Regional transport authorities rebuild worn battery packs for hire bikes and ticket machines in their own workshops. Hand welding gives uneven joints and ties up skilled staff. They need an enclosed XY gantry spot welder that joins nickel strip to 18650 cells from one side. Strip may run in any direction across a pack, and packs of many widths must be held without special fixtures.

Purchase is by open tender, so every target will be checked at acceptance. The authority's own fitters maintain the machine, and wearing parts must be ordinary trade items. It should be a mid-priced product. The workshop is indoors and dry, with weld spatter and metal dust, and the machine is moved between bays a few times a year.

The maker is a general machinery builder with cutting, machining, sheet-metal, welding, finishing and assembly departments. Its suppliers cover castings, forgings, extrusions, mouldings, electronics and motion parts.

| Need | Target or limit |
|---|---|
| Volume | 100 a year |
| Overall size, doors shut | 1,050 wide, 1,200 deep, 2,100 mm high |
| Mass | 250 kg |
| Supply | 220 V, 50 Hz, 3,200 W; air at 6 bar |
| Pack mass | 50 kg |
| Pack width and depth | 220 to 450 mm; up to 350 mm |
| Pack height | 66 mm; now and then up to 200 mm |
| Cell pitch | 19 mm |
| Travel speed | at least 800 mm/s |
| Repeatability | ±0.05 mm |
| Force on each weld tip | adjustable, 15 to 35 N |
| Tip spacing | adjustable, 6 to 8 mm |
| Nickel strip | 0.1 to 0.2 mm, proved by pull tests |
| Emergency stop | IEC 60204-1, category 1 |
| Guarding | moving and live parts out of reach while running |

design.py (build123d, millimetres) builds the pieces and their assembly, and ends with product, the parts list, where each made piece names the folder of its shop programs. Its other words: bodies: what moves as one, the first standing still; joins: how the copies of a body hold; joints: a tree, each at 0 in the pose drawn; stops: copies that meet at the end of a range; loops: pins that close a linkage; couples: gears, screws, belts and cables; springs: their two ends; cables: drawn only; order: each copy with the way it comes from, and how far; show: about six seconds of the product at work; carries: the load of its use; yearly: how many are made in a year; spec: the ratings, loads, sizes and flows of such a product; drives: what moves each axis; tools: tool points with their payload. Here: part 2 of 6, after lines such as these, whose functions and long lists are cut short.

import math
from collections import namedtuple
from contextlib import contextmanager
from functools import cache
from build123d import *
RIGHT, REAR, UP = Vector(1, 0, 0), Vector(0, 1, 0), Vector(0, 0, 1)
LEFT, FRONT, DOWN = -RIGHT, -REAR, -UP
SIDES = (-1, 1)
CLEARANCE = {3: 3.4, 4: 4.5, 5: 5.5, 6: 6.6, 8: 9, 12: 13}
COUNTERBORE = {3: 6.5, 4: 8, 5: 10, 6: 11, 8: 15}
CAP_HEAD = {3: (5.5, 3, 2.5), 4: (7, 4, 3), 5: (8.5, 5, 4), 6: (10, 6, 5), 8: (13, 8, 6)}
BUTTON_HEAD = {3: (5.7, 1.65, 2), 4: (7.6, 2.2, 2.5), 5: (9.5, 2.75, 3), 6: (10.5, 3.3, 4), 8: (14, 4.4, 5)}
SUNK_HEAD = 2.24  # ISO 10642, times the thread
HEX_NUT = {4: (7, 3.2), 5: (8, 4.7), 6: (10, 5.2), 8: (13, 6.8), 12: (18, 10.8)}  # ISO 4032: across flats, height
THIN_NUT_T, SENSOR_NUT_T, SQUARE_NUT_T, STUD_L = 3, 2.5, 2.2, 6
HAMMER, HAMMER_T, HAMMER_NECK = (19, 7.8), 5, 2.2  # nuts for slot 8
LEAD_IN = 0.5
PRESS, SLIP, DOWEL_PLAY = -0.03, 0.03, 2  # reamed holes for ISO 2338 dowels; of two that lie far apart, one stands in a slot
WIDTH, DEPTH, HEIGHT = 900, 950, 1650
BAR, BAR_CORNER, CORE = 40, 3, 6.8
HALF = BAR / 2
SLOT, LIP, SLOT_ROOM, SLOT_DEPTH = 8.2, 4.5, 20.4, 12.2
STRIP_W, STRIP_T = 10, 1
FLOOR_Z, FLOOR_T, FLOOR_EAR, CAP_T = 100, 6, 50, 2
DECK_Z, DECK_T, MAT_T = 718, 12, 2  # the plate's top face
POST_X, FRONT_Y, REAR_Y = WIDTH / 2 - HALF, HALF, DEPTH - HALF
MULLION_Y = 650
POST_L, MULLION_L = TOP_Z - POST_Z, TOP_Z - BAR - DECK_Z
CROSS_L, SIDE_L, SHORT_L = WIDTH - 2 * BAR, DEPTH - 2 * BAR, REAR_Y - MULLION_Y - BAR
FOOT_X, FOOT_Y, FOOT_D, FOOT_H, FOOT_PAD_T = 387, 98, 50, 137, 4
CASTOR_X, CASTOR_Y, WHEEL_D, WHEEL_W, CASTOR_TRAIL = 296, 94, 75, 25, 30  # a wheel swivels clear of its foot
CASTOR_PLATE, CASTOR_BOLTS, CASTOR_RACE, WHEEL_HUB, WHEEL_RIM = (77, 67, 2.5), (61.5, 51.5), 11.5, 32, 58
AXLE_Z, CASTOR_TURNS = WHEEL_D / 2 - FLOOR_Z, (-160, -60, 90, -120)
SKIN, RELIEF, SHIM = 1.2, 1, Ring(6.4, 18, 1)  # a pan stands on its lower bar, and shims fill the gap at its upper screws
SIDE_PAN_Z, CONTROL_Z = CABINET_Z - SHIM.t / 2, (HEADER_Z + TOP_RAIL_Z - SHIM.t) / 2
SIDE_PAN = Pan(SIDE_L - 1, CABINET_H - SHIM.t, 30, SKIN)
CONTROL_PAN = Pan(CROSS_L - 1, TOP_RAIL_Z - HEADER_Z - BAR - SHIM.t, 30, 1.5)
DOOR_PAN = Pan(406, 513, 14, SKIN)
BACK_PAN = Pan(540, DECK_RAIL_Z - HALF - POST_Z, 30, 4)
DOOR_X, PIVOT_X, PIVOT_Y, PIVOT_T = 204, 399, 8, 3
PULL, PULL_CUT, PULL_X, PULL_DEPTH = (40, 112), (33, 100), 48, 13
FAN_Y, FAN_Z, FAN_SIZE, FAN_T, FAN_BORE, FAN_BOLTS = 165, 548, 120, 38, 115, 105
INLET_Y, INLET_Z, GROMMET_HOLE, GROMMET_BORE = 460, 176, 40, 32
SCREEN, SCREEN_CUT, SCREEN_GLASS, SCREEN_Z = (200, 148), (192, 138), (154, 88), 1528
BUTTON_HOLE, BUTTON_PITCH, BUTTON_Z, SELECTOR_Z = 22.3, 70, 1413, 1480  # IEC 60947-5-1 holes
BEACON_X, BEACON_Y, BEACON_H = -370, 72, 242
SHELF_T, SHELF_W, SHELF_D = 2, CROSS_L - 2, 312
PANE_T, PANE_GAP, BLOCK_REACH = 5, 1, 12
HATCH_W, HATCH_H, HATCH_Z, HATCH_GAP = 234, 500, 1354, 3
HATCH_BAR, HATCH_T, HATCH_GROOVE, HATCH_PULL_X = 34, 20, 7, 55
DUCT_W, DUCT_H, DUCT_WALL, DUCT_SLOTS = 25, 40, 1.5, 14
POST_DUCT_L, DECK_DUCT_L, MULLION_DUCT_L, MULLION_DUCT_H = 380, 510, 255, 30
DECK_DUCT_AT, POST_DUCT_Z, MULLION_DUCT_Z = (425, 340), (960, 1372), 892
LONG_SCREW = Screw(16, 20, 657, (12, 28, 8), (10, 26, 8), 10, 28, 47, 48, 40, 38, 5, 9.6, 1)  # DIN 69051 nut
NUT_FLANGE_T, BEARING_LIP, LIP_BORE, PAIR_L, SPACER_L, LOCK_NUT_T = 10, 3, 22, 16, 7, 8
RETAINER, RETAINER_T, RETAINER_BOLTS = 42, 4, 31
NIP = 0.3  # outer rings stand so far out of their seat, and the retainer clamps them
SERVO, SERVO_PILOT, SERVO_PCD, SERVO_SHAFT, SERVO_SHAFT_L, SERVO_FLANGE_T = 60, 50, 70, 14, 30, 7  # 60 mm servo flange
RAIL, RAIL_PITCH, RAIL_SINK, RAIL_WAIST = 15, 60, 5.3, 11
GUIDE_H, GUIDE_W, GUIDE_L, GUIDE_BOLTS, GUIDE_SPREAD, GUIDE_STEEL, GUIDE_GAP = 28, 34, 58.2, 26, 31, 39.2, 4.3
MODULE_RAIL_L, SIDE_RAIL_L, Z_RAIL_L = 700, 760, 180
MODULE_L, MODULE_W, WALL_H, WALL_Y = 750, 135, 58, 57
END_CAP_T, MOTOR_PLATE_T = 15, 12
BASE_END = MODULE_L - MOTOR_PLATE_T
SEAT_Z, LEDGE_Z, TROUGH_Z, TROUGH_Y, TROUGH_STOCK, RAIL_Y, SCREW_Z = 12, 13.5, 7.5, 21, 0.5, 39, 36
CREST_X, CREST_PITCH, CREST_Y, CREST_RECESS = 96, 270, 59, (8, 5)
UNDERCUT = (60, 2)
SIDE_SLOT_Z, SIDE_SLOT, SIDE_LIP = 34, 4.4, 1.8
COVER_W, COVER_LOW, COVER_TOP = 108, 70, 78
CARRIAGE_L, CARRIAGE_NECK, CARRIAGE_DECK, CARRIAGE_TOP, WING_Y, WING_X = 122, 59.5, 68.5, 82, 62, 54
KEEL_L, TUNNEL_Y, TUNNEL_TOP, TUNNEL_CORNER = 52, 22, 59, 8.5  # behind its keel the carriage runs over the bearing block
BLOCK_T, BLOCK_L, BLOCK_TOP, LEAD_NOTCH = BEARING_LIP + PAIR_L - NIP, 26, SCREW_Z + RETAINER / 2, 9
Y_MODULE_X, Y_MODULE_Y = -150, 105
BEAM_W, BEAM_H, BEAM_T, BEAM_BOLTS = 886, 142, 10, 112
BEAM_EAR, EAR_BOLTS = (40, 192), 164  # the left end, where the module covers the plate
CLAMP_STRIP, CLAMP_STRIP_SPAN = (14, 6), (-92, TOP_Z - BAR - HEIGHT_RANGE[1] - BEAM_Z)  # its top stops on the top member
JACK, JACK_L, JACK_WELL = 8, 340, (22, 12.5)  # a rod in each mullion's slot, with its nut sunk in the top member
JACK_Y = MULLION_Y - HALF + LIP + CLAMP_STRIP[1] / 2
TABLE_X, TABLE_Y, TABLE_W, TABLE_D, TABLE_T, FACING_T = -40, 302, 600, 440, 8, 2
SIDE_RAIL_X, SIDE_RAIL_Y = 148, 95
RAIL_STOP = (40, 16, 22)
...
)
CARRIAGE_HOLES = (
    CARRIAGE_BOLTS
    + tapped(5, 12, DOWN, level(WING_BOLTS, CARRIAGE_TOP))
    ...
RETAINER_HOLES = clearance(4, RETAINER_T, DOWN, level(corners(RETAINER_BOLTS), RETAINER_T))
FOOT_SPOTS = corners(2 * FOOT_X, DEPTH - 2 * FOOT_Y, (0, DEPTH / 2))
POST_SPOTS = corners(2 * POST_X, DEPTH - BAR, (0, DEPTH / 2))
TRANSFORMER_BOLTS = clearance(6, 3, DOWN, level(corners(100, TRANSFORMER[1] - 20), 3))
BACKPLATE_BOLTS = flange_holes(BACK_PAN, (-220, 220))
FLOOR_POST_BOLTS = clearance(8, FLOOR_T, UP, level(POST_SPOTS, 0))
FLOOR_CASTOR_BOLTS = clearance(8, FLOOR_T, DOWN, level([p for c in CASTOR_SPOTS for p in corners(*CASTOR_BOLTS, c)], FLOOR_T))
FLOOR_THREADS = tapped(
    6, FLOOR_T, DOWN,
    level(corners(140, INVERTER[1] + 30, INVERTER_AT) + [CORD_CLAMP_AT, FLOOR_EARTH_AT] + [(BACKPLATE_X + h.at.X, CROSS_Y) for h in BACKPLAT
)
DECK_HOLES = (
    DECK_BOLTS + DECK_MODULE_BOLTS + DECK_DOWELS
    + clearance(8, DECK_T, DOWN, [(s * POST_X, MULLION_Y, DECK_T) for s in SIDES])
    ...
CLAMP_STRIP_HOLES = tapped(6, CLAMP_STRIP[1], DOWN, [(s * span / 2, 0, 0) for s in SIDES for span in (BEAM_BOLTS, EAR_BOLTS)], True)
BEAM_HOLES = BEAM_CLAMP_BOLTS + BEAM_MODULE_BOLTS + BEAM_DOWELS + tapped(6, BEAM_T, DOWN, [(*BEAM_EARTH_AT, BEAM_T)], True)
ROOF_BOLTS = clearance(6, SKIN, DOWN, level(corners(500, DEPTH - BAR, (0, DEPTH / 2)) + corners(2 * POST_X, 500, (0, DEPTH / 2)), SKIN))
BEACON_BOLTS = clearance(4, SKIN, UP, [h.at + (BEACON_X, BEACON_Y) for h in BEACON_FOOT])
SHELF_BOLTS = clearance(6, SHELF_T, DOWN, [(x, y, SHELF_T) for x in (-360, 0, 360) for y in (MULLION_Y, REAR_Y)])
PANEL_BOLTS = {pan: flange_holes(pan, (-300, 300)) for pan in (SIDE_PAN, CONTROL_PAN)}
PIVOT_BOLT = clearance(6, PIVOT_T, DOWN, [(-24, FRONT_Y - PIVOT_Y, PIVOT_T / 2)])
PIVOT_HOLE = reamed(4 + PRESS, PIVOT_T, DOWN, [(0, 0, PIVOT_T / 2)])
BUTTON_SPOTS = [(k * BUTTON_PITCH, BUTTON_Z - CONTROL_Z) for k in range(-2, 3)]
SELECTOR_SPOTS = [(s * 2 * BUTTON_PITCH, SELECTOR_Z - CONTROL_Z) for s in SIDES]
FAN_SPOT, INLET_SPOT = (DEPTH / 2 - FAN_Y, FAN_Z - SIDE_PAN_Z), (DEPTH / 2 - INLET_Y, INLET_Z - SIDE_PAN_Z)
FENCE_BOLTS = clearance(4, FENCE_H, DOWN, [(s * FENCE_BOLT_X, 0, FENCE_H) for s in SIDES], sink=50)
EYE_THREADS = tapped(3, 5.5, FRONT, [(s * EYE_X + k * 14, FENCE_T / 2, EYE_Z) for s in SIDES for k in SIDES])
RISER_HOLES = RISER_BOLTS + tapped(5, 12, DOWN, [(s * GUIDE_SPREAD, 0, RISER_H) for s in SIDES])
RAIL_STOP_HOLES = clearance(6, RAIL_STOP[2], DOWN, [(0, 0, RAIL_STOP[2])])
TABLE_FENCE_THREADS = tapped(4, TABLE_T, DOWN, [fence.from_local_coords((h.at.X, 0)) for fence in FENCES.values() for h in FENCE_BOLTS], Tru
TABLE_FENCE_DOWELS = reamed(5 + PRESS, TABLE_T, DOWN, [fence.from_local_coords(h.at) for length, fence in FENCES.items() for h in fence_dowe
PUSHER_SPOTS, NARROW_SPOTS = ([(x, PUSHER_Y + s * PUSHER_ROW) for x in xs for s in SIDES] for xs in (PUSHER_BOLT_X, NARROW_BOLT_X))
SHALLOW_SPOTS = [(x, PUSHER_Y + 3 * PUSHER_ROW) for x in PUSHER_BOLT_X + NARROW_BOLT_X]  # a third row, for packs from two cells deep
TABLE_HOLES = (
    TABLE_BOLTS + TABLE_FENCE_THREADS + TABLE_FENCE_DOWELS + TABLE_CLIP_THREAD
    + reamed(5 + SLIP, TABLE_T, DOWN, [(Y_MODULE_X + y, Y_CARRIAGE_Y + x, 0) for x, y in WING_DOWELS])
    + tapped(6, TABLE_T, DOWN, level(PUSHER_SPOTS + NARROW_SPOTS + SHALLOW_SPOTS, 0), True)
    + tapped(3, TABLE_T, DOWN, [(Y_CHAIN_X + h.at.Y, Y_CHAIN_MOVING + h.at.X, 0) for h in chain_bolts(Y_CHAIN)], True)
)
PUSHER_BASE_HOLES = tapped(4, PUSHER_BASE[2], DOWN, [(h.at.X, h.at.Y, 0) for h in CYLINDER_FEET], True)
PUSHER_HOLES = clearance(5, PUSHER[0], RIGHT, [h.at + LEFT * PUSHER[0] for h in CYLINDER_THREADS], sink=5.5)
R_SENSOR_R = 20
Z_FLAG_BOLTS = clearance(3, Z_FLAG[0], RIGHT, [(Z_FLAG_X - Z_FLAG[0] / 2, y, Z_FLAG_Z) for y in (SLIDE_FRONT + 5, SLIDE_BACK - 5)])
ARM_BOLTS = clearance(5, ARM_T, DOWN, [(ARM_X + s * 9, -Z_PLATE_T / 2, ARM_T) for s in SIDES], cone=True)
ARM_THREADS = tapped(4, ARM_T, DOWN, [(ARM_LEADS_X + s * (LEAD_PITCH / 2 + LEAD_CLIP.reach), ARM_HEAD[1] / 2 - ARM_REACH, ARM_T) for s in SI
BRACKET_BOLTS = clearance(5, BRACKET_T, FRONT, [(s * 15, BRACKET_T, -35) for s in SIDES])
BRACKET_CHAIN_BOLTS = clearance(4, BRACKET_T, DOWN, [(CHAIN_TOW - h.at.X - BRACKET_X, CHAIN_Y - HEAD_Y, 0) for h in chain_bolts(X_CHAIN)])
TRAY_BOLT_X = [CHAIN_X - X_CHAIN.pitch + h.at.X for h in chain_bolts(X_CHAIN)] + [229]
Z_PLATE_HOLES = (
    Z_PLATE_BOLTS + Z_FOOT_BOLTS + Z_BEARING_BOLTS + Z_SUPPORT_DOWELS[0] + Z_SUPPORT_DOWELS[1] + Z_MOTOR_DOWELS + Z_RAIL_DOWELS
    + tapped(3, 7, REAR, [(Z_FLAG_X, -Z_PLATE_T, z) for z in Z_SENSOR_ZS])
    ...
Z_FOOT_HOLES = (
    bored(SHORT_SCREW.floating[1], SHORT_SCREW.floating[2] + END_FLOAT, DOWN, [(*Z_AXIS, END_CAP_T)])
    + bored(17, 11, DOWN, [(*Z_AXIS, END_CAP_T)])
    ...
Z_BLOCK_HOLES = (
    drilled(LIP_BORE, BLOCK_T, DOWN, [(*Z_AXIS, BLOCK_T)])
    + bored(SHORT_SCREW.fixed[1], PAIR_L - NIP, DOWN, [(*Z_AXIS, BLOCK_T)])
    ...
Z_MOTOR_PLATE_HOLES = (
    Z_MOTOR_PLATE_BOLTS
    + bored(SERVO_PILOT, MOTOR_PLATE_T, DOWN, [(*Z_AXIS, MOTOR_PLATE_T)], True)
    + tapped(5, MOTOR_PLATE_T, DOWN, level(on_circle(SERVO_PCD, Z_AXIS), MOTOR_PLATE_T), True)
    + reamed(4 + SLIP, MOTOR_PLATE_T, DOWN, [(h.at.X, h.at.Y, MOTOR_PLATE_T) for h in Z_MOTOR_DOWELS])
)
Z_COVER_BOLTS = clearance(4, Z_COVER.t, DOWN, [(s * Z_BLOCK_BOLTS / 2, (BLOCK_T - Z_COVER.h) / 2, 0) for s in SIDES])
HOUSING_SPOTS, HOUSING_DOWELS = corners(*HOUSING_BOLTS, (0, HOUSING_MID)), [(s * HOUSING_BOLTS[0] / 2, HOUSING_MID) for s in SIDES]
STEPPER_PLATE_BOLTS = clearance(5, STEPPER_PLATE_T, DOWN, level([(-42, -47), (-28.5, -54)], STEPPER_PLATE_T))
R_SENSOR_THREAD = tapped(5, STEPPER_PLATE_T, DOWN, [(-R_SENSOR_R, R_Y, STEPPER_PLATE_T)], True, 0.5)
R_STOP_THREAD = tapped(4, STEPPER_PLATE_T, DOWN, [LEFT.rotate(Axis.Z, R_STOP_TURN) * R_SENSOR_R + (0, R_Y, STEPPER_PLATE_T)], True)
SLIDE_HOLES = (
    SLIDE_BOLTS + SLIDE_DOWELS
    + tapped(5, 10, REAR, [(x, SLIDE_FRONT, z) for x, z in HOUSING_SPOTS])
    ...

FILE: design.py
HOUSING_HOLES = (
    clearance(5, HOUSING_FOOT[1], FRONT, [(x, SLIDE_FRONT - R_Y, z) for x, z in HOUSING_SPOTS])
    + reamed(4 + SLIP, HOUSING_FOOT[1], FRONT, [(x, SLIDE_FRONT - R_Y, z) for x, z in HOUSING_DOWELS])
    + drilled(LIP_BORE, HOUSING_TOP - HOUSING_LOW, DOWN, [(0, 0, HOUSING_TOP)])
    + bored(SPINDLE_BEARING[1], PAIR_L + SLEEVE_L - NIP, DOWN, [(0, 0, HOUSING_TOP)])
    + tapped(4, 10, DOWN, level(corners(RETAINER_BOLTS), HOUSING_TOP))
)
SPINDLE_BOLTS = clearance(4, SPINDLE_FLANGE[1], DOWN, level(on_circle(SPINDLE_PCD), BODY_TOP + SPINDLE_FLANGE[1]))
SPINDLE_WAY = [Bore("drill", SPINDLE_BORE - 0.5, SPINDLE_D / 2, Vector(0, SPINDLE_D / 2, 0), FRONT, False)]
TERMINALS = {s: Plane((s * BRAID_AT[0], TERMINAL_Y, BODY_TOP), RIGHT, DOWN) for s in SIDES}  # y runs forward along the foot
TERMINAL_BOLTS = clearance(4, LEAD_TERMINAL.t, UP, [(s * 7 - TERMINAL_OFFSET, 6, -LEAD_TERMINAL.t) for s in SIDES])
TERMINAL_BRAID_BOLT = clearance(8, LEAD_TERMINAL.t, DOWN, [(0, TERMINAL_Y - BRAID_AT[1], 0)])
TERMINAL_LUG_BOLT = clearance(8, LEAD_TERMINAL.t, FRONT, [(0, LEAD_TERMINAL.h, -TERMINAL_LUG_Z)])
TERMINAL_CLIP_BOLT = clearance(4, LEAD_TERMINAL.t, FRONT, [(-LEAD_CLIP.reach, LEAD_TERMINAL.h, -TERMINAL_CLIP_Z)])
NEEDLE_SENSOR_THREADS = tapped(5, BODY_Y + BODY[1] / 2 - GUIDE_PIN_Y, FRONT, [(s * GUIDE_PIN_X, BODY_Y + BODY[1] / 2, NEEDLE_SENSOR_Z) for s in SIDES], pitch=0.5)
KEEPER_THREADS = tapped(4, 14, UP, [(s * KEEPER_X, 0, BODY_LOW) for s in SIDES])
BODY_HOLES = (
    NEEDLE_SENSOR_THREADS
    + KEEPER_THREADS
    + drilled(ROD_D + 1, BODY[2], DOWN, [(s * ROD_X, 0, BODY_TOP) for s in SIDES])
    + bored(BARREL_BORE, BODY_TOP - COLLAR_Z, DOWN, [(s * ROD_X, 0, BODY_TOP) for s in SIDES])
    + bored(BUSH[1], 2 * BUSH[2], UP, [(s * ROD_X, 0, BODY_LOW) for s in SIDES])
    + tapped(BARREL_THREAD, BARREL_THREAD_L + 1, DOWN, [(s * ROD_X, 0, BODY_TOP) for s in SIDES], pitch=1)
    + [Bore("drill", GUIDE_PIN_D + 0.1, 26, Vector(s * GUIDE_PIN_X, GUIDE_PIN_Y, BODY_LOW), UP, False) for s in SIDES]
    + bored(SPINDLE_PILOT[0], SPINDLE_PILOT[1] + 1, DOWN, [(0, 0, BODY_TOP)])
    + tapped(4, 12, DOWN, level(on_circle(SPINDLE_PCD), BODY_TOP))
    + tapped(4, 14, DOWN, [foot.from_local_coords((h.at.X, h.at.Y)) for foot in TERMINALS.values() for h in TERMINAL_BOLTS])
)
HOLDER_HOLES = (
    clearance(4, HOLDER_WEB, DOWN, [(ROD_X, 0, HOLDER_WEB / 2)])
    + reamed(GUIDE_PIN_D + PRESS, HOLDER_T, DOWN, [(GUIDE_PIN_X, GUIDE_PIN_Y, HOLDER_T / 2)])
    + tapped(5, HOLDER_WEB, DOWN, [(CHUCK_BOLT_X, 0, HOLDER_WEB / 2)], True)
    + tapped(8, HOLDER_T, DOWN, [(*BRAID_AT, HOLDER_T / 2)], True)
)
CHUCK_CLAMP = [h._replace(through=False) for h in clearance(3, (CHUCK_W - CHUCK_SLIT) / 2 + 0.2, REAR, [(CHUCK_CLAMP_X, -CHUCK_W / 2, 0)])]
CHUCK_HOLES = CHUCK_CLAMP + tapped(3, CHUCK_W, REAR, [CHUCK_CLAMP[0].at], True) + reamed(NEEDLE_D + 0.02, CHUCK_T, DOWN, [(NEEDLE_X, 0, CHUCK_T / 2)])
ROD_L = COLLAR_Z - HOLDER_Z - HOLDER_WEB / 2
ROD_THREADS = tapped(4, 10, UP, [(0, 0, 0)]) + tapped(4, 10, DOWN, [(0, 0, ROD_L)])
STEPPER_THREADS = tapped(3, 4.5, UP, level(corners(STEPPER_BOLTS), 0))
FLAG_THREADS = tapped(3, 7, DOWN, [LEFT.rotate(Axis.Z, turn) * R_SENSOR_R + UP * PULLEY_L for turn in FLAG_TURNS])
BIG_PULLEY_THREADS = [h for way in (FRONT, RIGHT) for h in tapped(5, 12.5, -way, [way * BIG_HUB / 2 + UP * PULLEY_HUB_L / 2], True)] + FLAG_THREADS
SMALL_PULLEY_THREADS = [h for way in (FRONT, RIGHT) for h in tapped(3, 5.2, -way, [way * SMALL_HUB / 2 + UP * PULLEY_HUB_L / 2], True)]

# Fixing holes of the units on the backplate
DRIVE_BOLTS = clearance(4, 3, DOWN, [(0, s * 84, 3) for s in SIDES])
STEP_DRIVE_BOLTS = clearance(4, 3, DOWN, [(0, s * 56, 3) for s in SIDES])
CONTROLLER_BOLTS = clearance(4, 3, DOWN, level(corners(176, 80), 3))
REGULATOR_BOLTS = clearance(4, 3, DOWN, [(s * 32, 0, 3) for s in SIDES])
DIN_BOLTS = clearance(4, 1, DOWN, [(s * (DIN_L / 2 - 12), 0, 1) for s in SIDES])
VALVE_BOLTS = clearance(3, 18, DOWN, [(s * 8, -9, 18) for s in SIDES])
BOARD_HOLES = drilled(3.2, BOARD[2], DOWN, level(corners(*BOARD_BOLTS), BOARD[2]), 3)
SUPPLY_THREADS = tapped(3, 2.5, UP, level(corners(117, 77), 0))  # its screws may enter 2 at most
TERMINAL_THREADS = tapped(8, 10, DOWN, [(s * 20, -TRANSFORMER[1] / 2 - 5, 50) for s in SIDES], True)
TRANSFORMER_FRONT = 23 - TRANSFORMER[1] / 2  # the case's front face
TERMINAL_COVER_THREADS = tapped(4, 8, REAR, [(s * 34, TRANSFORMER_FRONT, TERMINAL_COVER[2] + TERMINAL_COVER_TAB / 2) for s in SIDES])
TERMINAL_COVER_BOLTS = clearance(4, TERMINAL_COVER_WALL, REAR, [h.at + FRONT * TERMINAL_COVER_WALL for h in TERMINAL_COVER_THREADS])
MOUNTS = [(at, DRIVE_BOLTS) for at in DRIVE_AT] + [
    (STEP_DRIVE_AT, STEP_DRIVE_BOLTS), (CONTROLLER_AT, CONTROLLER_BOLTS), (DIN_AT, DIN_BOLTS), (VALVE_AT, VALVE_BOLTS), (BOARD_AT, BOARD_HOLES),
]
BACKPLATE_THREADS = [t for (x, y), holes in MOUNTS for h in holes for t in tapped(h.screw, BACK_PAN.t, DOWN, [(x + h.at.X, y + h.at.Y, 0)], True)]
SUPPLY_BOLTS = clearance(3, BACK_PAN.t, UP, level(corners(117, 77, SUPPLY_AT), -BACK_PAN.t))
BACK_STUDS = clearance(6, BACK_PAN.t, DOWN, [(BACK_DUCT_AT[0] + h.at.X, BACK_DUCT_AT[1], 0) for h in duct_holes(POST_DUCT_L)] + [(*EARTH_AT, 0)])


# ---- Features that many pieces share

def point_length(d):
    """Height of a 118 degree drill point."""
    return d / 2 / math.tan(math.radians(59))


def pilot(hole):
    """Diameter and depth that are drilled for a hole."""
    if hole.kind == "tap":
        return round(hole.d - hole.pitch + 0.01, 1), hole.depth + (0 if hole.through else 3 * hole.pitch)
    if hole.kind == "ream":
        return (round(hole.d - 0.2, 1), hole.depth) if hole.through else (round(hole.d - 0.1, 1), hole.depth + 1)
    return hole.d - (0.5 if hole.kind == "bore" else 0), hole.depth


@cache
def hole_shape(kind, d, depth, *rest):
    hole = Bore(kind, d, depth, None, None, *rest)
    r, (drill, deep) = d / 2, pilot(hole)
    mouth, end = [(r, 0)], [(0, depth)]
    if hole.sink:
        mouth = [(COUNTERBORE[hole.screw] / 2, 0), (COUNTERBORE[hole.screw] / 2, hole.sink), (r, hole.sink)]
    elif hole.cone or kind == "bore":
        flare = SUNK_HEAD * hole.screw / 2 - r if hole.cone else LEAD_IN
        mouth = [(r + flare, 0), (r, flare)]
    if not hole.through and kind != "bore":
        end = [(drill / 2, depth), (drill / 2, deep), (0, deep + point_length(drill))]
    return turned((0, 0), *mouth, (r, depth), *end)


def drill_holes(holes):
    """Takes the holes out of the part that is being built."""
    add([Plane(h.at, z_dir=h.way).location * hole_shape(*h[:3], *h[5:]).solid() for h in holes], mode=Mode.SUBTRACT)


def block(xs, ys, zs, mode=Mode.ADD):
    """A box between two x, two y and two z, in the part that is being built."""
    with Locations(tuple(sum(span) / 2 for span in (xs, ys, zs))):
        Box(*(abs(b - a) for a, b in (xs, ys, zs)), mode=mode)


def boss(d, length, at=(0, 0, 0), way=UP, mode=Mode.ADD):
    """A cylinder from a point along a way, in the part that is being built."""
    with Locations(Plane(at, z_dir=way).location):
        Cylinder(d / 2, length, align=(Align.CENTER, Align.CENTER, Align.MIN), mode=mode)


def about(size, middle=0):
    return middle - size / 2, middle + size / 2


def mirrored(half):
    """An outline that is symmetric about x = 0, from its right half."""
    return half + [(-x, y) for x, y in reversed(half)]


def turned(*outline):
    """A body of revolution about z, from (radius, z) corners."""
    with BuildPart() as part:
        with BuildSketch(Plane.XZ):
            Polygon(*outline, align=None)
        revolve(axis=Axis.Z)
    return part.part


def ring(bore, outside, length):
    return turned((bore / 2, 0), (outside / 2, 0), (outside / 2, length), (bore / 2, length))


def bar(section, length, holes=()):
    with BuildPart() as part:
        extrude(section, amount=length)
        if holes:
            drill_holes(holes)
    return part.part


def dowel_slot(at):
    with BuildSketch() as slot, Locations(at):
        SlotCenterToCenter(DOWEL_PLAY, 5 + SLIP)
    return slot.sketch


def channel_section(width, flange, t):
    """A folded U with its back on y = 0 and its legs toward -y; the inside radius is t."""
    with BuildSketch() as section:
        with Locations((0, -flange)):
            RectangleRounded(width, 2 * flange, 2 * t)
            RectangleRounded(width - 2 * t, 2 * (flange - t), t, mode=Mode.SUBTRACT)
            Rectangle(width, flange, align=(Align.CENTER, Align.MAX), mode=Mode.SUBTRACT)
    return section.sketch


def folded_pan(pan):
    """The face lies on z = 0, the four flanges point to -z."""
    notch = 2 * pan.t + RELIEF
    with BuildPart() as part:
        for plane, width, length in ((Plane.XZ, pan.w, pan.h), (Plane.YZ, pan.h, pan.w)):
            extrude(plane * channel_section(width, pan.flange, pan.t), amount=length / 2 - notch, both=True)
    return part.part


# ---- Frame

@cache
def profile_section():
    lip, floor, web = HALF - LIP, HALF - SLOT_DEPTH, 1.5
    step = STRIP_W / 2 + 0.2
    slot = [(step, HALF), (step, HALF - STRIP_T), (SLOT / 2, HALF - STRIP_T), (SLOT / 2, lip), (SLOT_ROOM / 2, lip), (SLOT_ROOM / 2, SLOT_ROOM / 2 + web), (floor - web, floor)]
    with BuildSketch() as section:
        RectangleRounded(BAR, BAR, BAR_CORNER)
        with PolarLocations(0, 4):
            Polygon(*mirrored(slot), align=None, mode=Mode.SUBTRACT)
        with GridLocations(30, 30, 2, 2):  # hollow corners
            Rectangle(6, 6, mode=Mode.SUBTRACT)
        Circle(CORE / 2, mode=Mode.SUBTRACT)
    return section.sketch


def make_front_post():
    return bar(profile_section(), POST_L, FRONT_POST_HOLES)


def make_rear_post():
    return bar(profile_section(), POST_L, REAR_POST_HOLES)


def make_mullion():
    return bar(profile_section(), MULLION_L, MULLION_HOLES)


def make_cross_member():
    return bar(profile_section(), CROSS_L, core_threads(CROSS_L))


def make_side_member():
    return bar(profile_section(), SIDE_L, core_threads(SIDE_L))


def make_top_member():
    return bar(profile_section(), SIDE_L, TOP_MEMBER_HOLES + JACK_SEAT)


def make_deck_member():
    return bar(profile_section(), SIDE_L, DECK_RAIL_HOLES)


def make_shelf_member():
    return bar(profile_section(), SHORT_L, core_threads(SHORT_L))


@cache
def strip_section():
    """A flush cover with two barbed legs that catch behind the slot's lips."""
    leg, barb = SLOT / 2 - 0.05, 0.4
    half = [(STRIP_W / 2, 0), (STRIP_W / 2, -STRIP_T), (leg, -STRIP_T), (leg, -LIP - 0.05), (leg + barb, -LIP - 0.05), (leg - 0.2, -LIP - 2), (leg - 1, -LIP - 2), (leg - 1, -STRIP_T)]
    with BuildSketch() as section:
        Polygon(*mirrored(half), align=None)
    return section.sketch


def mullion_strip(which):
    low, high = MULLION_STRIPS[which]
    return bar(strip_section(), high - low)


def make_post_strip():
    return bar(strip_section(), POST_L)


def make_cross_strip():
    return bar(strip_section(), CROSS_L)


def make_side_strip():
    return bar(strip_section(), SIDE_L)


def make_shelf_strip():
    return bar(strip_section(), SHORT_L)


def make_lower_mullion_strip():
    return mullion_strip("Lower")


def make_middle_mullion_strip():
    return mullion_strip("Middle")


def make_upper_mullion_strip():
    return mullion_strip("Upper")


def notched_plan():
    """The cabinet's plan, less its four posts."""
    with BuildSketch() as plan:
        Rectangle(WIDTH, DEPTH, align=(Align.CENTER, Align.MIN))
        with Locations(*POST_SPOTS):
            Rectangle(BAR + 1, BAR + 1, mode=Mode.SUBTRACT)
    return plan.sketch


def make_floor_plate():
    with BuildPart() as plate:
        with BuildSketch():
            RectangleRounded(WIDTH, DEPTH, BAR_CORNER, align=(Align.CENTER, Align.MIN))
            with Locations((0, 0), (0, DEPTH)):  # between the posts it lies back under the members
                RectangleRounded(WIDTH - 2 * FLOOR_EAR, BAR, 10, mode=Mode.SUBTRACT)
            with Locations(*[(s * WIDTH / 2, DEPTH / 2) for s in SIDES]):
                RectangleRounded(BAR, DEPTH - 2 * FLOOR_EAR, 10, mode=Mode.SUBTRACT)
            with Locations(*FOOT_SPOTS):
                Circle(CLEARANCE[12] / 2, mode=Mode.SUBTRACT)
        extrude(amount=FLOOR_T)
        drill_holes(FLOOR_POST_BOLTS + FLOOR_CASTOR_BOLTS + FLOOR_THREADS)
    return plate.part


def make_deck_plate():
    with BuildPart() as deck:
        extrude(notched_plan(), amount=DECK_T)
        with Locations(RISER_HOLE_AT, DUCT_HOLE_AT, CONDUIT_AT):  # cable ways
            Hole(GROMMET_HOLE / 2)
        drill_holes(DECK_HOLES)
    return deck.part


def make_deck_mat():
    with BuildPart() as mat:
        with BuildSketch():
            add(notched_plan())
            Rectangle(WIDTH - 2 * PANE_T - 1, DEPTH - PANE_T - 0.5, align=(Align.CENTER, Align.MIN), mode=Mode.INTERSECT)
            for at, size in (  # module, rail, stop, duct, chain end and mullions sit on bare metal
                ((Y_MODULE_X, Y_MODULE_Y + MODULE_L / 2), (MODULE_W, MODULE_L)),
                ((SIDE_RAIL_X, SIDE_RAIL_Y + SIDE_RAIL_L / 2), (RAIL, SIDE_RAIL_L)),
                ((SIDE_RAIL_X, SIDE_RAIL_Y - RAIL_STOP[1] / 2), RAIL_STOP),
                (DECK_DUCT_AT, (DUCT_W, DECK_DUCT_L)),
                ((Y_CHAIN_X, Y_CHAIN_FIXED + CHAIN_CLIP / 2), (Y_CHAIN.w + 4, CHAIN_CLIP + LEAD_CLIP.width)),
                *[((s * POST_X, MULLION_Y), (BAR, BAR)) for s in SIDES],
            ):
                with Locations(at):
                    Rectangle(size[0] + 1, size[1] + 1, mode=Mode.SUBTRACT)
            with Locations(RISER_HOLE_AT, DUCT_HOLE_AT, CONDUIT_AT):
                Circle(GROMMET_HOLE / 2 + 4, mode=Mode.SUBTRACT)
        extrude(amount=MAT_T)
    return mat.part


def make_beam_plate():
    with BuildPart() as plate:
        with BuildSketch():
            RectangleRounded(BEAM_W, BEAM_H, 4)
            with Locations((-BEAM_W / 2, 0)):
                RectangleRounded(*BEAM_EAR, 4, align=(Align.MIN, Align.CENTER))
        extrude(amount=BEAM_T)
        drill_holes(BEAM_HOLES)
    return plate.part


def make_clamp_strip():
    """Hangs from its jack rod in a mullion's slot, and takes the beam's two screws"""
    with BuildPart() as strip:
        block(CLAMP_STRIP_SPAN, about(CLAMP_STRIP[0]), (-CLAMP_STRIP[1], 0))
        drill_holes(CLAMP_STRIP_HOLES)
    return strip.part


def make_roof():
    with BuildPart() as roof:
        extrude(notched_plan(), amount=SKIN)
        drill_holes(ROOF_BOLTS + BEACON_BOLTS)
        with Locations((BEACON_X, BEACON_Y)):  # the beacon's lead
            Hole(6)
        with Locations(*[(s * POST_X, JACK_Y) for s in SIDES]):  # a box spanner reaches the jack nuts
            Hole(JACK_WELL[0] / 2)
    return roof.part

def make_shelf():
    with BuildPart() as shelf:
        with BuildSketch():
            with Locations((0, MULLION_Y - HALF + 1)):
                RectangleRounded(SHELF_W, SHELF_D, 3, align=(Align.CENTER, Align.MIN))
            with Locations(RISER_HOLE_AT, CONDUIT_AT):
                Circle(GROMMET_HOLE / 2, mode=Mode.SUBTRACT)
            with Locations(TRANSFORMER_AT), Locations(*[(h.at.X, h.at.Y) for h in TRANSFORMER_BOLTS]):
                Circle(CLEARANCE[6] / 2, mode=Mode.SUBTRACT)
        extrude(amount=SHELF_T)
        drill_holes(SHELF_BOLTS)
    return shelf.part


# ---- Panels, doors, windows and hatches

def make_side_panel():
    with BuildPart() as panel:
        add(folded_pan(SIDE_PAN))
        drill_holes(
            PANEL_BOLTS[SIDE_PAN]
            + drilled(FAN_BORE, SKIN, DOWN, [(*FAN_SPOT, 0)])
            + clearance(4, SKIN, DOWN, level(corners(FAN_BOLTS, about=FAN_SPOT), 0))
            + drilled(GROMMET_HOLE, SKIN, DOWN, [(*INLET_SPOT, 0)])
        )
    return panel.part


def make_control_panel():
    with BuildPart() as panel:
        add(folded_pan(CONTROL_PAN))
        with BuildSketch():
            with Locations((0, SCREEN_Z - CONTROL_Z)):
                Rectangle(*SCREEN_CUT)
            with Locations(*BUTTON_SPOTS, *SELECTOR_SPOTS):
                Circle(BUTTON_HOLE / 2)
        extrude(amount=-CONTROL_PAN.t, mode=Mode.SUBTRACT)
        drill_holes(PANEL_BOLTS[CONTROL_PAN])
    return panel.part


DOOR_PIVOTS = [h for s in SIDES for h in drilled(4.3, SKIN, REAR * s, [(PIVOT_X - DOOR_X, s * (DOOR_PAN.h / 2 - SKIN), -PIVOT_Y)])]


def make_door():
    with BuildPart() as door:
        add(folded_pan(DOOR_PAN))
        with BuildSketch():
            with Locations((PULL_X - DOOR_X, 0)):
                Rectangle(*PULL_CUT)
        extrude(amount=-SKIN, mode=Mode.SUBTRACT)
        drill_holes(DOOR_PIVOTS)
    return door.part


def make_pivot_plate():
    """Lies in the gap above or below a door, with its end against the post."""
    with BuildPart() as plate:
        block((-36, CROSS_L / 2 - PIVOT_X), (1 - PIVOT_Y, 24), about(PIVOT_T))
        fillet(plate.edges().filter_by(Axis.Z), 2)
        drill_holes(PIVOT_BOLT + PIVOT_HOLE)
    return plate.part


def make_backplate():
    with BuildPart() as plate:
        add(folded_pan(BACK_PAN))
        drill_holes(BACKPLATE_BOLTS + BACKPLATE_THREADS + SUPPLY_BOLTS + BACK_STUDS)
    return plate.part


def window_spots(window):
    """Each screw of a window, with the way that its block stands off the frame."""
    return (
        [((window.a + BLOCK_REACH, z), (1, 0)) for z in window.at_a]
        + [((window.b - BLOCK_REACH, z), (-1, 0)) for z in window.at_b]
        + [((u, window.high - BLOCK_REACH), (0, -1)) for u in window.at_top]
    )


def window_middle(window):
    return Vector((window.a + window.b) / 2, (window.low + window.high) / 2)


def pane(window, thickness=PANE_T):
    with BuildPart() as part:
        with BuildSketch():
            RectangleRounded(window.b - window.a - 2 * PANE_GAP, window.high - window.low - 2 * PANE_GAP, 2)
            with Locations(*[Vector(at) - window_middle(window) for at, _ in window_spots(window)]):
                Circle(3, mode=Mode.SUBTRACT)
        extrude(amount=thickness / 2, both=True)
    return part.part


def make_rear_panel():
    with BuildPart() as panel:
        add(pane(REAR_COVER, SKIN))
        with Locations(Vector(REGULATOR_AT) - window_middle(REAR_COVER)), Locations(*[h.at for h in REGULATOR_BOLTS]):
            Hole(CLEARANCE[4] / 2)
    return panel.part


def make_side_window():
    return pane(SIDE_WINDOW)


def make_quarter_window():
    return pane(QUARTER_WINDOW)


def make_lower_rear_window():
    return pane(LOW_WINDOW)


def make_upper_rear_window():
    return pane(HIGH_WINDOW)


@cache
def hatch_section():
    """The pane's groove opens toward +x."""
    with BuildSketch() as section:
        RectangleRounded(HATCH_BAR, HATCH_T, 1)
        with Locations((HATCH_BAR / 2, 0)):
            Rectangle(2 * HATCH_GROOVE, PANE_T + 0.2, mode=Mode.SUBTRACT)
        with Locations((-10, 0)):
            Rectangle(10, HATCH_T - 4, mode=Mode.SUBTRACT)
        with Locations(*[(10, s * 6.3) for s in SIDES]):
            Rectangle(10, 3.4, mode=Mode.SUBTRACT)
        Circle(2.1, mode=Mode.SUBTRACT)
    return section.sketch


def make_hatch_rail():
    return bar(hatch_section(), HATCH_RAIL_L, HATCH_RAIL_HOLES)


def make_hatch_stile():
    return bar(hatch_section(), HATCH_H, STILE_BOLTS)


def make_hinge_stile():
    return bar(hatch_section(), HATCH_H, HINGE_STILE_HOLES)


def make_hatch_pane():
    border = HATCH_BAR - HATCH_GROOVE + 0.2
    with BuildPart() as part:
        with BuildSketch():
            RectangleRounded(HATCH_W - 2 * border, HATCH_H - 2 * border, 2)
            with Locations((HATCH_PULL_X, 0)):
                Rectangle(*PULL_CUT, mode=Mode.SUBTRACT)
        extrude(amount=PANE_T / 2, both=True)
    return part.part


# ---- Screw module

@cache
def base_section():
    """As extruded: the rail seats and the trough are milled to size."""
    edge, lip = MODULE_W / 2, MODULE_W / 2 - SIDE_LIP
    slot = [(edge, SIDE_SLOT / 2), (lip, SIDE_SLOT / 2), (lip, 3.7), (lip - 4.5, 3.7)]
    half = [(UNDERCUT[0] / 2, UNDERCUT[1]), (UNDERCUT[0] / 2, 0), (edge, 0)]
    half += [(y, SIDE_SLOT_Z - z) for y, z in slot] + [(y, SIDE_SLOT_Z + z) for y, z in reversed(slot)]
    half += [(edge, WALL_H), (WALL_Y, WALL_H), (WALL_Y, LEDGE_Z), (TROUGH_Y - TROUGH_STOCK, LEDGE_Z), (TROUGH_Y - TROUGH_STOCK, TROUGH_Z + TROUGH_STOCK)]
    with BuildSketch() as section:
        Polygon(*mirrored(half), align=None)
        fillet([v for v in section.vertices().group_by(Axis.Y)[-1] if abs(v.X) > WALL_Y + 1], 5)
    return section.sketch


def make_module_base():
    with BuildPart() as base:
        extrude(Plane.YZ.offset(END_CAP_T) * base_section(), amount=BASE_END - END_CAP_T)
        block((0, MODULE_L), about(2 * RAIL_Y + RAIL), (SEAT_Z, LEDGE_Z), Mode.SUBTRACT)
        block((0, MODULE_L), about(2 * TROUGH_Y), (TROUGH_Z, SEAT_Z), Mode.SUBTRACT)
        with Locations(*[h.at for h in CREST_HOLES]):
            Hole(CREST_RECESS[0] / 2, CREST_RECESS[1])
        extrude(dowel_slot(MODULE_DOWELS[1]), amount=LEDGE_Z, mode=Mode.SUBTRACT)
        drill_holes(BASE_TOP_HOLES + BASE_JIG_HOLES)
    return base.part


@cache
def cover_section():
    edge = COVER_W / 2
    half = [(edge - 14, COVER_TOP - 2.5), (edge - 10, COVER_LOW), (edge, COVER_LOW), (edge, COVER_TOP - 2), (edge - 2, COVER_TOP)]
    with BuildSketch() as section:
        Polygon(*mirrored(half), align=None)
        with Locations(*[(s * (edge - 13), COVER_TOP) for s in SIDES]):  # two fine lines along its face
            Rectangle(1.5, 1, mode=Mode.SUBTRACT)
    return section.sketch


def make_module_cover():
    """With the dowelled end cap off, it slides out for greasing while table or head stay on."""
    with BuildPart() as cover:
        extrude(Plane.YZ.offset(END_CAP_T) * cover_section(), amount=BASE_END - END_CAP_T)
        drill_holes(COVER_HOLES)
    return cover.part


def end_plate(thickness, holes):
    half = [(UNDERCUT[0] / 2 - 4, UNDERCUT[1]), (UNDERCUT[0] / 2, 0), (MODULE_W / 2, 0), (MODULE_W / 2, WALL_H), (COVER_W / 2, WALL_H), (COVER_W / 2, COVER_TOP)]
    with BuildPart() as plate:
        with BuildSketch(Plane.YZ) as outline:
            Polygon(*mirrored(half), align=None)
            fillet([v for v in outline.vertices() if v.Y > 1], 5)
            with Locations(*[(s * (MODULE_W / 2 + 2), SIDE_SLOT_Z) for s in SIDES]):  # notches at the side slots
                Circle(4.5, mode=Mode.SUBTRACT)
        extrude(amount=thickness)
        drill_holes(holes)
    return plate.part


def make_end_cap():
    return end_plate(END_CAP_T, END_CAP_HOLES)


def make_motor_plate():
    return end_plate(MOTOR_PLATE_T, MOTOR_PLATE_HOLES)


def make_bearing_block():
    """Fits the base's milled trough; the sensors' leads pass under it."""
    with BuildPart() as part:
        block((0, BLOCK_L), about(2 * TROUGH_Y - SLIP), (TROUGH_Z, BLOCK_TOP))
        chamfer(part.edges().filter_by(Axis.X), LEAD_IN)
        boss(LEAD_NOTCH, BLOCK_L, (0, 0, TROUGH_Z), RIGHT, Mode.SUBTRACT)
        drill_holes(BEARING_BLOCK_HOLES)
    return part.part


def tunnel_plan(width=2 * TUNNEL_Y):
    with BuildSketch() as plan, Locations((KEEL_L, 0)):
        RectangleRounded(CARRIAGE_L, width, TUNNEL_CORNER)
    return plan.sketch


def make_carriage():
    """Its wings pass out between wall and cover, and its keel holds the ball nut."""
    keel, seat, neck, wing = LONG_SCREW.flats / 2, SEAT_Z + GUIDE_H, CARRIAGE_NECK, 2 * WING_Y - WALL_Y
    half = [(keel, SCREW_Z - keel), (keel, seat), (WALL_Y - 1, seat), (WALL_Y - 1, neck), (wing, neck), (wing, CARRIAGE_TOP), (WALL_Y, CARRIAGE_TOP), (WALL_Y, CARRIAGE_DECK)]
    with BuildPart() as carriage:
        with BuildSketch(Plane.YZ):
            Polygon(*mirrored(half), align=None)
        extrude(amount=CARRIAGE_L / 2, both=True)
        extrude(tunnel_plan(), amount=TUNNEL_TOP, mode=Mode.SUBTRACT)
        drill_holes(CARRIAGE_HOLES)
    return carriage.part


def make_bearing_retainer():
    with BuildPart() as retainer:
        with BuildSketch():
            RectangleRounded(RETAINER, RETAINER, 4)
            Circle(LIP_BORE / 2, mode=Mode.SUBTRACT)
        extrude(amount=RETAINER_T)
        drill_holes(RETAINER_HOLES)
    return retainer.part


def make_spacer_12():
    return ring(12.1, 16, SPACER_L)


def make_spacer_10():
    return ring(10.1, 14, SPACER_L)


# ---- Table

def make_table():
    with BuildPart() as table:
        with BuildSketch():
            with Locations((TABLE_X, TABLE_Y)):
                RectangleRounded(TABLE_W, TABLE_D, 3)
        extrude(amount=-TABLE_T)
        drill_holes(TABLE_HOLES)
    return table.part


def make_table_facing():
    with BuildPart() as facing:
        with BuildSketch():
            with Locations((TABLE_X, TABLE_Y)):
                RectangleRounded(TABLE_W, TABLE_D, 3)
            with Locations(*PUSHER_SPOTS, *NARROW_SPOTS, *SHALLOW_SPOTS, *[h.at for h in TABLE_FENCE_THREADS + TABLE_FENCE_DOWELS]):  # fences and pusher clamp it
                Circle(CLEARANCE[6] / 2, mode=Mode.SUBTRACT)
        extrude(amount=FACING_T)
    return facing.part


def make_riser():
    with BuildPart() as riser:
        block(about(CARRIAGE_L - 12), about(GUIDE_W + 6), (0, RISER_H))
        drill_holes(RISER_HOLES)
    return riser.part


def make_rail_stop():
    with BuildPart() as stop:
        block(about(RAIL_STOP[0]), about(RAIL_STOP[1]), (0, RAIL_STOP[2]))
        drill_holes(RAIL_STOP_HOLES)
    return stop.part


def fence_bar(length):
    """Screwed down from above onto two dowels, so that it comes back to its place."""
    hole, slot = fence_dowels(length)
    with BuildPart() as fence:
        block(about(length), about(FENCE_T), (0, FENCE_H))
        extrude(dowel_slot(slot.at), amount=slot.depth, mode=Mode.SUBTRACT)
        drill_holes(FENCE_BOLTS + [hole])
    return fence.part


def make_rear_fence():
    with BuildPart() as fence:
        add(fence_bar(REAR_FENCE_L))
        with BuildSketch(Plane.XZ), Locations(*[(s * EYE_X, EYE_Z) for s in SIDES]):
            RectangleRounded(*EYE_WINDOW, 4.5)
        extrude(amount=FENCE_T / 2, both=True, mode=Mode.SUBTRACT)
        drill_holes(EYE_THREADS)
    return fence.part


def make_left_fence():
    return fence_bar(LEFT_FENCE_L)


def make_pusher_base():
    with BuildPart() as base:
        with BuildSketch():
            with Locations((2, 0)):
                RectangleRounded(*PUSHER_BASE[:2], 2, align=(Align.MIN, Align.CENTER))
            with Locations(*[(sum(PUSHER_SLOT) / 2, s * PUSHER_ROW) for s in SIDES]):
                SlotCenterToCenter(PUSHER_SLOT[1] - PUSHER_SLOT[0], 7, mode=Mode.SUBTRACT)
        extrude(amount=-PUSHER_BASE[2])
        drill_holes(PUSHER_BASE_HOLES)
    return base.part


def make_pusher_plate():
    low = 2 - PUSHER_BASE[2]
    with BuildPart() as plate:
        block((-PUSHER[0], 0), about(PUSHER[1]), (low, low + PUSHER[2]))
        drill_holes(PUSHER_HOLES)
    return plate.part


# ---- Head

def make_z_plate():
    with BuildPart() as plate:
        block(about(Z_PLATE_W), (-Z_PLATE_T, 0), (Z_PLATE_LOW, Z_PLATE_TOP))
        drill_holes(Z_PLATE_HOLES)
    return plate.part


def z_support(thickness, holes):
    with BuildPart() as part:
        block(about(Z_BLOCK_W, Z_SCREW_X), (Z_BLOCK_FRONT, -Z_PLATE_T), (0, thickness))
        chamfer(part.edges().filter_by(Axis.Z).group_by(Axis.Y)[0], 1)
        drill_holes(holes)
    return part.part


def make_z_foot():
    return z_support(END_CAP_T, Z_FOOT_HOLES)


def make_z_bearing_block():
    return z_support(BLOCK_T, Z_BLOCK_HOLES)


def make_z_motor_plate():
    with BuildPart() as plate:
        block(about(Z_MOTOR_BOLTS + 14, Z_SCREW_X), (Z_SCREW_Y - SERVO / 2 - 2, 0), (0, MOTOR_PLATE_T))
        fillet(plate.edges().filter_by(Axis.Z), 3)
        drill_holes(Z_MOTOR_PLATE_HOLES)
    return plate.part


def make_z_slide():
    with BuildPart() as slide:
        block(about(SLIDE_W), (SLIDE_FRONT, SLIDE_BACK), about(CARRIAGE_L, SLIDE_Z))
        block((NUT_HOUSING_X, SLIDE_W / 2), (SLIDE_BACK, -Z_PLATE_T - 3), about(CARRIAGE_L, SLIDE_Z))  # the nut's housing
        drill_holes(SLIDE_HOLES)
    return slide.part


def make_z_flag():
    with BuildPart() as flag:
        block(about(Z_FLAG[0], Z_FLAG_X), about(Z_FLAG[1], Z_FLAG_Y), about(Z_FLAG[2], Z_FLAG_Z))
        drill_holes(Z_FLAG_BOLTS)
    return flag.part


def make_z_cover():
    with BuildPart() as cover:
        extrude(Plane.XZ * channel_section(Z_COVER.w, Z_COVER.flange, Z_COVER.t), amount=Z_COVER.h / 2, both=True)
        drill_holes(Z_COVER_BOLTS)
    return cover.part


def make_spindle_housing():
    back = SLIDE_FRONT - R_Y
    neck = back - HOUSING_FOOT[1]
    with BuildPart() as housing:
        with BuildSketch(Plane.XY.offset(HOUSING_LOW)) as plan:
            Polygon(*mirrored([(HOUSING_W / 2, -HOUSING_W / 2), (HOUSING_W / 2, neck), (HOUSING_FOOT[0] / 2, neck), (HOUSING_FOOT[0] / 2, back)]), align=None)
            fillet([v for v in plan.vertices() if abs(v.X) < HOUSING_W / 2 + 1], 4.5)
        extrude(amount=HOUSING_TOP - HOUSING_LOW)
        drill_holes(HOUSING_HOLES)
    return housing.part


def spindle_outline():
    """(radius, z) from the pilot to the pulley's end."""
    flange, journal, neck = SPINDLE_FLANGE[0] / 2, SPINDLE_BEARING[0] / 2, PULLEY_BORE / 2 - 0.01
    spigot, low, top = SPINDLE_PILOT[0] / 2 - 0.02, BODY_TOP - SPINDLE_PILOT[1], PULLEY_Z + 21
    return [
        (spigot - LEAD_IN, low), (spigot, low + LEAD_IN), (spigot, BODY_TOP), (flange, BODY_TOP), (flange, BODY_TOP + SPINDLE_FLANGE[1]),
        (SPINDLE_D / 2, BODY_TOP + SPINDLE_FLANGE[1]), (SPINDLE_D / 2, HOUSING_LOW + BEARING_LIP), (journal, HOUSING_LOW + BEARING_LIP),
        (journal, PULLEY_Z - LEAD_IN), (journal - LEAD_IN, PULLEY_Z), (neck, PULLEY_Z), (neck, top - LEAD_IN), (neck - LEAD_IN, top),
    ]


def make_spindle():
    outline = spindle_outline()
    with BuildPart() as spindle:
        add(turned((SPINDLE_BORE / 2, outline[0][1]), *outline, (SPINDLE_BORE / 2, outline[-1][1])))
        block(about(PULLEY_BORE), (-PULLEY_BORE, FLAT - PULLEY_BORE / 2), about(FLAT_L, PULLEY_Z + PULLEY_HUB_L / 2), Mode.SUBTRACT)  # the set screw's flat
        drill_holes(SPINDLE_BOLTS + SPINDLE_WAY)
    return spindle.part


def make_inner_sleeve():
    return ring(12.1, 16, SLEEVE_L)


def make_outer_sleeve():
    return ring(23, SPINDLE_BEARING[1] - 0.1, SLEEVE_L)


def make_stepper_plate():
    with BuildPart() as plate:
        with BuildSketch():
            with Locations((-42, -88)):
                RectangleRounded(60, 96, 4)
            with Locations((-BELT_CENTRES, R_Y)):
                Circle(STEPPER_PILOT / 2 + 0.1, mode=Mode.SUBTRACT)
                with Locations(*corners(STEPPER_BOLTS)):
                    Circle(CLEARANCE[3] / 2, mode=Mode.SUBTRACT)
            with Locations(*[(h.at.X, h.at.Y) for h in STEPPER_PLATE_BOLTS]):  # the plate slides to tension the belt
                SlotCenterToCenter(BELT_PLAY, CLEARANCE[5], mode=Mode.SUBTRACT)
        extrude(amount=STEPPER_PLATE_T)
        drill_holes(R_SENSOR_THREAD + R_STOP_THREAD)
    return plate.part


def make_head_body():
    with BuildPart() as body:
        with BuildSketch(Plane.XY.offset(BODY_LOW)), Locations((0, BODY_Y)):
            RectangleRounded(*BODY[:2], 5)
        extrude(amount=BODY[2])
        drill_holes(BODY_HOLES)
    return body.part


def make_guide_rod():
    with BuildPart() as rod:
        boss(ROD_D, ROD_L)
        chamfer(rod.edges().filter_by(GeomType.CIRCLE), LEAD_IN)
        drill_holes(ROD_THREADS)
    return rod.part


def seat_outline():
    rim, spigot, top = SPRING_D / 2, SPIGOT_D / 2, 2 * SPRING_SEAT_T
    return [(rim, 0), (rim, SPRING_SEAT_T), (spigot, SPRING_SEAT_T), (spigot, top - LEAD_IN), (spigot - LEAD_IN, top)]


def make_spring_seat():
    return turned((0, 0), *seat_outline(), (0, 2 * SPRING_SEAT_T))


def make_spring_barrel():
    r, thread, relief = BARREL_D / 2, BARREL_THREAD / 2, BARREL_THREAD / 2 - BARREL_RELIEF
    return turned(
        (BARREL_BORE / 2, -BARREL_THREAD_L), (relief, -BARREL_THREAD_L), (thread, BARREL_RELIEF - BARREL_THREAD_L), (thread, -2), (relief, -2), (relief, 0), (r, 0),
        (r, BARREL_H - 1), (r - 1, BARREL_H), (3, BARREL_H), (3, BARREL_H - BARREL_ROOF), (BARREL_BORE / 2, BARREL_H - BARREL_ROOF),
    )


def make_needle_spring():
    """2.4 N/mm: 12 to 39 N at the weld, as its thumb screw is set, and 15 N more at the end of its travel."""
    return ring(SPRING_D - 2 * SPRING_WIRE, SPRING_D, SPRING_FITTED)


def make_needle_holder():
    """A keyway keeps the chuck from turning; it has one on each face, to serve left or right."""
    with BuildPart() as holder:
        block(HOLDER_X, HOLDER_Y, about(HOLDER_T))
        fillet(holder.edges().filter_by(Axis.Z), HOLDER_CORNER)
        for s in SIDES:
            block(HOLDER_X, about(KEYWAY[0]), (s * HOLDER_WEB / 2, s * HOLDER_T / 2), Mode.SUBTRACT)
        drill_holes(HOLDER_HOLES)
    return holder.part


def make_needle_chuck():
    with BuildPart() as chuck:
        block(CHUCK_X, about(CHUCK_W), about(CHUCK_T))
        with BuildSketch():  # the slot sets the needles' spacing
            with Locations((CHUCK_SLOT_X, 0)):
                SlotCenterToCenter(CHUCK_PLAY, CLEARANCE[5])
        extrude(amount=CHUCK_T, both=True, mode=Mode.SUBTRACT)
        drill_holes(CHUCK_HOLES)
        block((0, CHUCK_SLOT_X), about(CHUCK_SLIT), about(CHUCK_T), Mode.SUBTRACT)
    return chuck.part


def make_needle():
    return turned((0, 0), (NEEDLE_TIP / 2, 0), (NEEDLE_D / 2, NEEDLE_CONE), (NEEDLE_D / 2, NEEDLE_L), (0, NEEDLE_L))


def make_mica_pad():
    with BuildPart() as pad:
        block((CHUCK_X[0] - MICA_T, CHUCK_X[0]), about(CHUCK_W), about(CHUCK_T))
    return pad.part


def angle_section(reach, drop, t):
    """A folded L with its outer corner at the origin and its legs toward +x and -y; the inside radius is t."""
    with BuildSketch() as section:
        Polygon((0, 0), (0, -drop), (t, -drop), (t, -t), (reach, -t), (reach, 0), align=None)
        fillet(section.vertices().sort_by_distance((t, -t))[0], t)
        fillet(section.vertices().sort_by_distance((0, 0))[0], 2 * t)
    return section.sketch

def make_lead_terminal():
    with BuildPart() as terminal:
        extrude(Plane((-TERMINAL_OFFSET, LEAD_TERMINAL.h), FRONT, LEFT) * angle_section(*LEAD_TERMINAL[1:]), amount=LEAD_TERMINAL.w / 2, both=True)
        drill_holes(TERMINAL_BOLTS + TERMINAL_BRAID_BOLT + TERMINAL_LUG_BOLT + TERMINAL_CLIP_BOLT)
    return terminal.part


def make_lead_arm():
    with BuildPart() as arm:
        with BuildSketch() as plan:
            with Locations((ARM_X, ARM_T)):
                Rectangle(ARM_W, ARM_REACH, align=(Align.CENTER, Align.MAX))
            with Locations((ARM_LEADS_X, -ARM_REACH)):
                Rectangle(*ARM_HEAD, align=(Align.CENTER, Align.MIN))
            fillet(plan.vertices(), 3)
        extrude(amount=ARM_T)
        drill_holes(ARM_BOLTS + ARM_THREADS)
    return arm.part


def make_chain_tray():
    with BuildPart() as tray:
        extrude(Plane.XZ * channel_section(TRAY.w, TRAY.flange, TRAY.t), amount=TRAY.h / 2, both=True)
        drill_holes(clearance(4, TRAY.t, DOWN, [(0, x - TRAY_X, 0) for x in TRAY_BOLT_X]))
    return tray.part


def make_chain_bracket():
    with BuildPart() as bracket:
        extrude(Plane.YZ * angle_section(*BRACKET_LEGS, BRACKET_T), amount=BRACKET_W / 2, both=True)
        drill_holes(BRACKET_BOLTS + BRACKET_CHAIN_BOLTS)
    return bracket.part


def make_firing_board():
    with BuildPart() as board:
        block(about(BOARD[0]), about(BOARD[1]), (0, BOARD[2]))
        drill_holes(BOARD_HOLES)
    return board.part


# ---- Fasteners

def hexagon(flats, z=0):
    with BuildSketch(Plane.XY.offset(z)) as outline:
        RegularPolygon(flats / 2, 6, major_radius=False)
    return outline.sketch


def socket_screw(m, length, head, key):
    """The head is its outline from the shank to the top's rim."""
    top, tip = head[-1][1], m / 10
    with BuildPart() as screw:
        add(turned((0, -length), (m / 2 - tip, -length), (m / 2, tip - length), *head, (0, top)))
        extrude(hexagon(key, top), amount=-m / 2.5, mode=Mode.SUBTRACT)
    return screw.part


def make_cap_screw(m, length):
    d, h, key = CAP_HEAD[m]
    return socket_screw(m, length, [(m / 2, 0), (d / 2, 0), (d / 2, h - m / 10), (d / 2 - m / 10, h)], key)


def make_button_screw(m, length):
    d, h, key = BUTTON_HEAD[m]
    return socket_screw(m, length, [(m / 2, 0), (d / 2, 0), (d / 2, h / 5), (0.4 * d, 0.7 * h), (0.26 * d, h)], key)


def make_sunk_screw(m, length):
    r = SUNK_HEAD * m / 2
    return socket_screw(m, length, [(m / 2, m / 2 - r), (r, 0)], BUTTON_HEAD[m][2])


def make_set_screw(m, length):
    return socket_screw(m, length, [(m / 2, 0)], m / 2)


def make_nut(m, height=None):
    with BuildPart() as nut:
        extrude(hexagon(HEX_NUT[m][0]), amount=height or HEX_NUT[m][1])
        Hole(m / 2)
    return nut.part


def make_thin_nut():
    return make_nut(6, THIN_NUT_T)


def make_sensor_nut():
    return make_nut(5, SENSOR_NUT_T)


def make_square_nut():
    with BuildPart() as nut:
        block(about(7), about(7), (0, SQUARE_NUT_T))
        Hole(2)
    return nut.part


def make_washer(size):
    return ring(*size)


def make_jack_rod():
    with BuildPart() as rod:
        boss(JACK, JACK_L, way=DOWN)
        chamfer(rod.edges().sort_by(Axis.Z)[0], LEAD_IN)
    return rod.part


def make_toothed_washer():
    return ring(6.4, 11, TOOTHED_WASHER_T)


def make_weld_stud():
    return turned((0, 0), (3.75, 0), (3.75, STUD_FLANGE_T), (3, STUD_FLANGE_T), (3, 10), (0, 10))


def make_ring_lug():
    """Its wire leaves along +x."""
    with BuildPart() as lug:
        boss(11, RING_LUG_T)
        block((0, RING_LUG_L), about(5), (0, RING_LUG_T))
        boss(5, RING_LUG_L / 2, (RING_LUG_L, 0, 3), LEFT)
        Hole(3.2)
    return lug.part


def make_dowel(d, length):
    r, tip = d / 2, d / 10
    return turned((0, 0), (r - tip, 0), (r, tip), (r, length - tip), (r - tip, length), (0, length))


def hammer_foot(thickness, neck):
    """Drops into a slot that runs along x under z = 0, and locks by a quarter turn."""
    with BuildPart() as foot:
        with BuildSketch(Plane.XY.offset(-LIP)):
            SlotOverall(*HAMMER, rotation=90)
        extrude(amount=-thickness)
        chamfer(foot.edges().group_by(Axis.Z)[0], thickness / 4)
        boss(HAMMER[1] - 0.1, neck, (0, 0, -LIP))
    return foot.part


def make_hammer_nut():
    with BuildPart() as nut:
        add(hammer_foot(HAMMER_T, HAMMER_NECK))
        boss(HAMMER[1] - 0.1, HAMMER_T, (0, 0, -LIP), DOWN)
        Hole(3, depth=BAR)
    return nut.part


def make_board_standoff():
    with BuildPart() as part:
        extrude(hexagon(5.5), amount=BOARD_LIFT)
        boss(3, STUD_L, way=DOWN)
        boss(3, STUD_L + 1, (0, 0, BOARD_LIFT), DOWN, Mode.SUBTRACT)
    return part.part


# ---- Fittings of the cabinet

def make_post_cap():
    with BuildPart() as cap:
        with BuildSketch():
            RectangleRounded(BAR, BAR, BAR_CORNER)
        extrude(amount=CAP_T)
        boss(CORE + 0.04, 8, way=DOWN)  # a peg with crush ribs
    return cap.part


def make_levelling_foot():
    r = FOOT_D / 2
    with BuildPart() as foot:
        add(turned((0, FOOT_PAD_T), (r, FOOT_PAD_T), (r, 10), (r - 4, 15), (r - 8, 16), (r - 10, 21), (10, 25), (6, 25), (6, FOOT_H - 1), (5, FOOT_H), (0, FOOT_H)))
        extrude(hexagon(17, 25), amount=12)
    return foot.part


def make_foot_pad():
    return turned((0, 0), (FOOT_D / 2 - 2, 0), (FOOT_D / 2 - 1, FOOT_PAD_T), (0, FOOT_PAD_T))


def make_castor_fork():
    """Hangs from z = 0, with its wheel trailing toward +x."""
    with BuildPart() as fork:
        with BuildSketch(Plane.XZ):
            Polygon((-25, -CASTOR_RACE), (-25, -40), (CASTOR_TRAIL - 5, AXLE_Z - 9.5), (CASTOR_TRAIL + 10, AXLE_Z + 3), (25, -CASTOR_RACE), align=None)
            with Locations((CASTOR_TRAIL, AXLE_Z)):
                Circle(11)
        extrude(amount=WHEEL_HUB / 2 + CASTOR_PLATE[2], both=True)
        block(about(2 * WHEEL_D), about(WHEEL_HUB), (-FLOOR_Z, -CASTOR_RACE - CASTOR_PLATE[2]), Mode.SUBTRACT)
        boss(48, CASTOR_RACE - CASTOR_PLATE[2], (0, 0, -CASTOR_RACE))
        boss(8, WHEEL_HUB, (CASTOR_TRAIL, -WHEEL_HUB / 2, AXLE_Z), REAR)
        for s in SIDES:
            extrude(Plane((CASTOR_TRAIL, s * WHEEL_HUB / 2, AXLE_Z), RIGHT, REAR * s) * hexagon(13), amount=8)
    return fork.part


def make_castor_plate():
    with BuildPart() as plate:
        with BuildSketch():
            RectangleRounded(*CASTOR_PLATE[:2], 6)
            with Locations(*corners(*CASTOR_BOLTS)):
                Circle(4.2, mode=Mode.SUBTRACT)
        extrude(amount=-CASTOR_PLATE[2])
    return plate.part
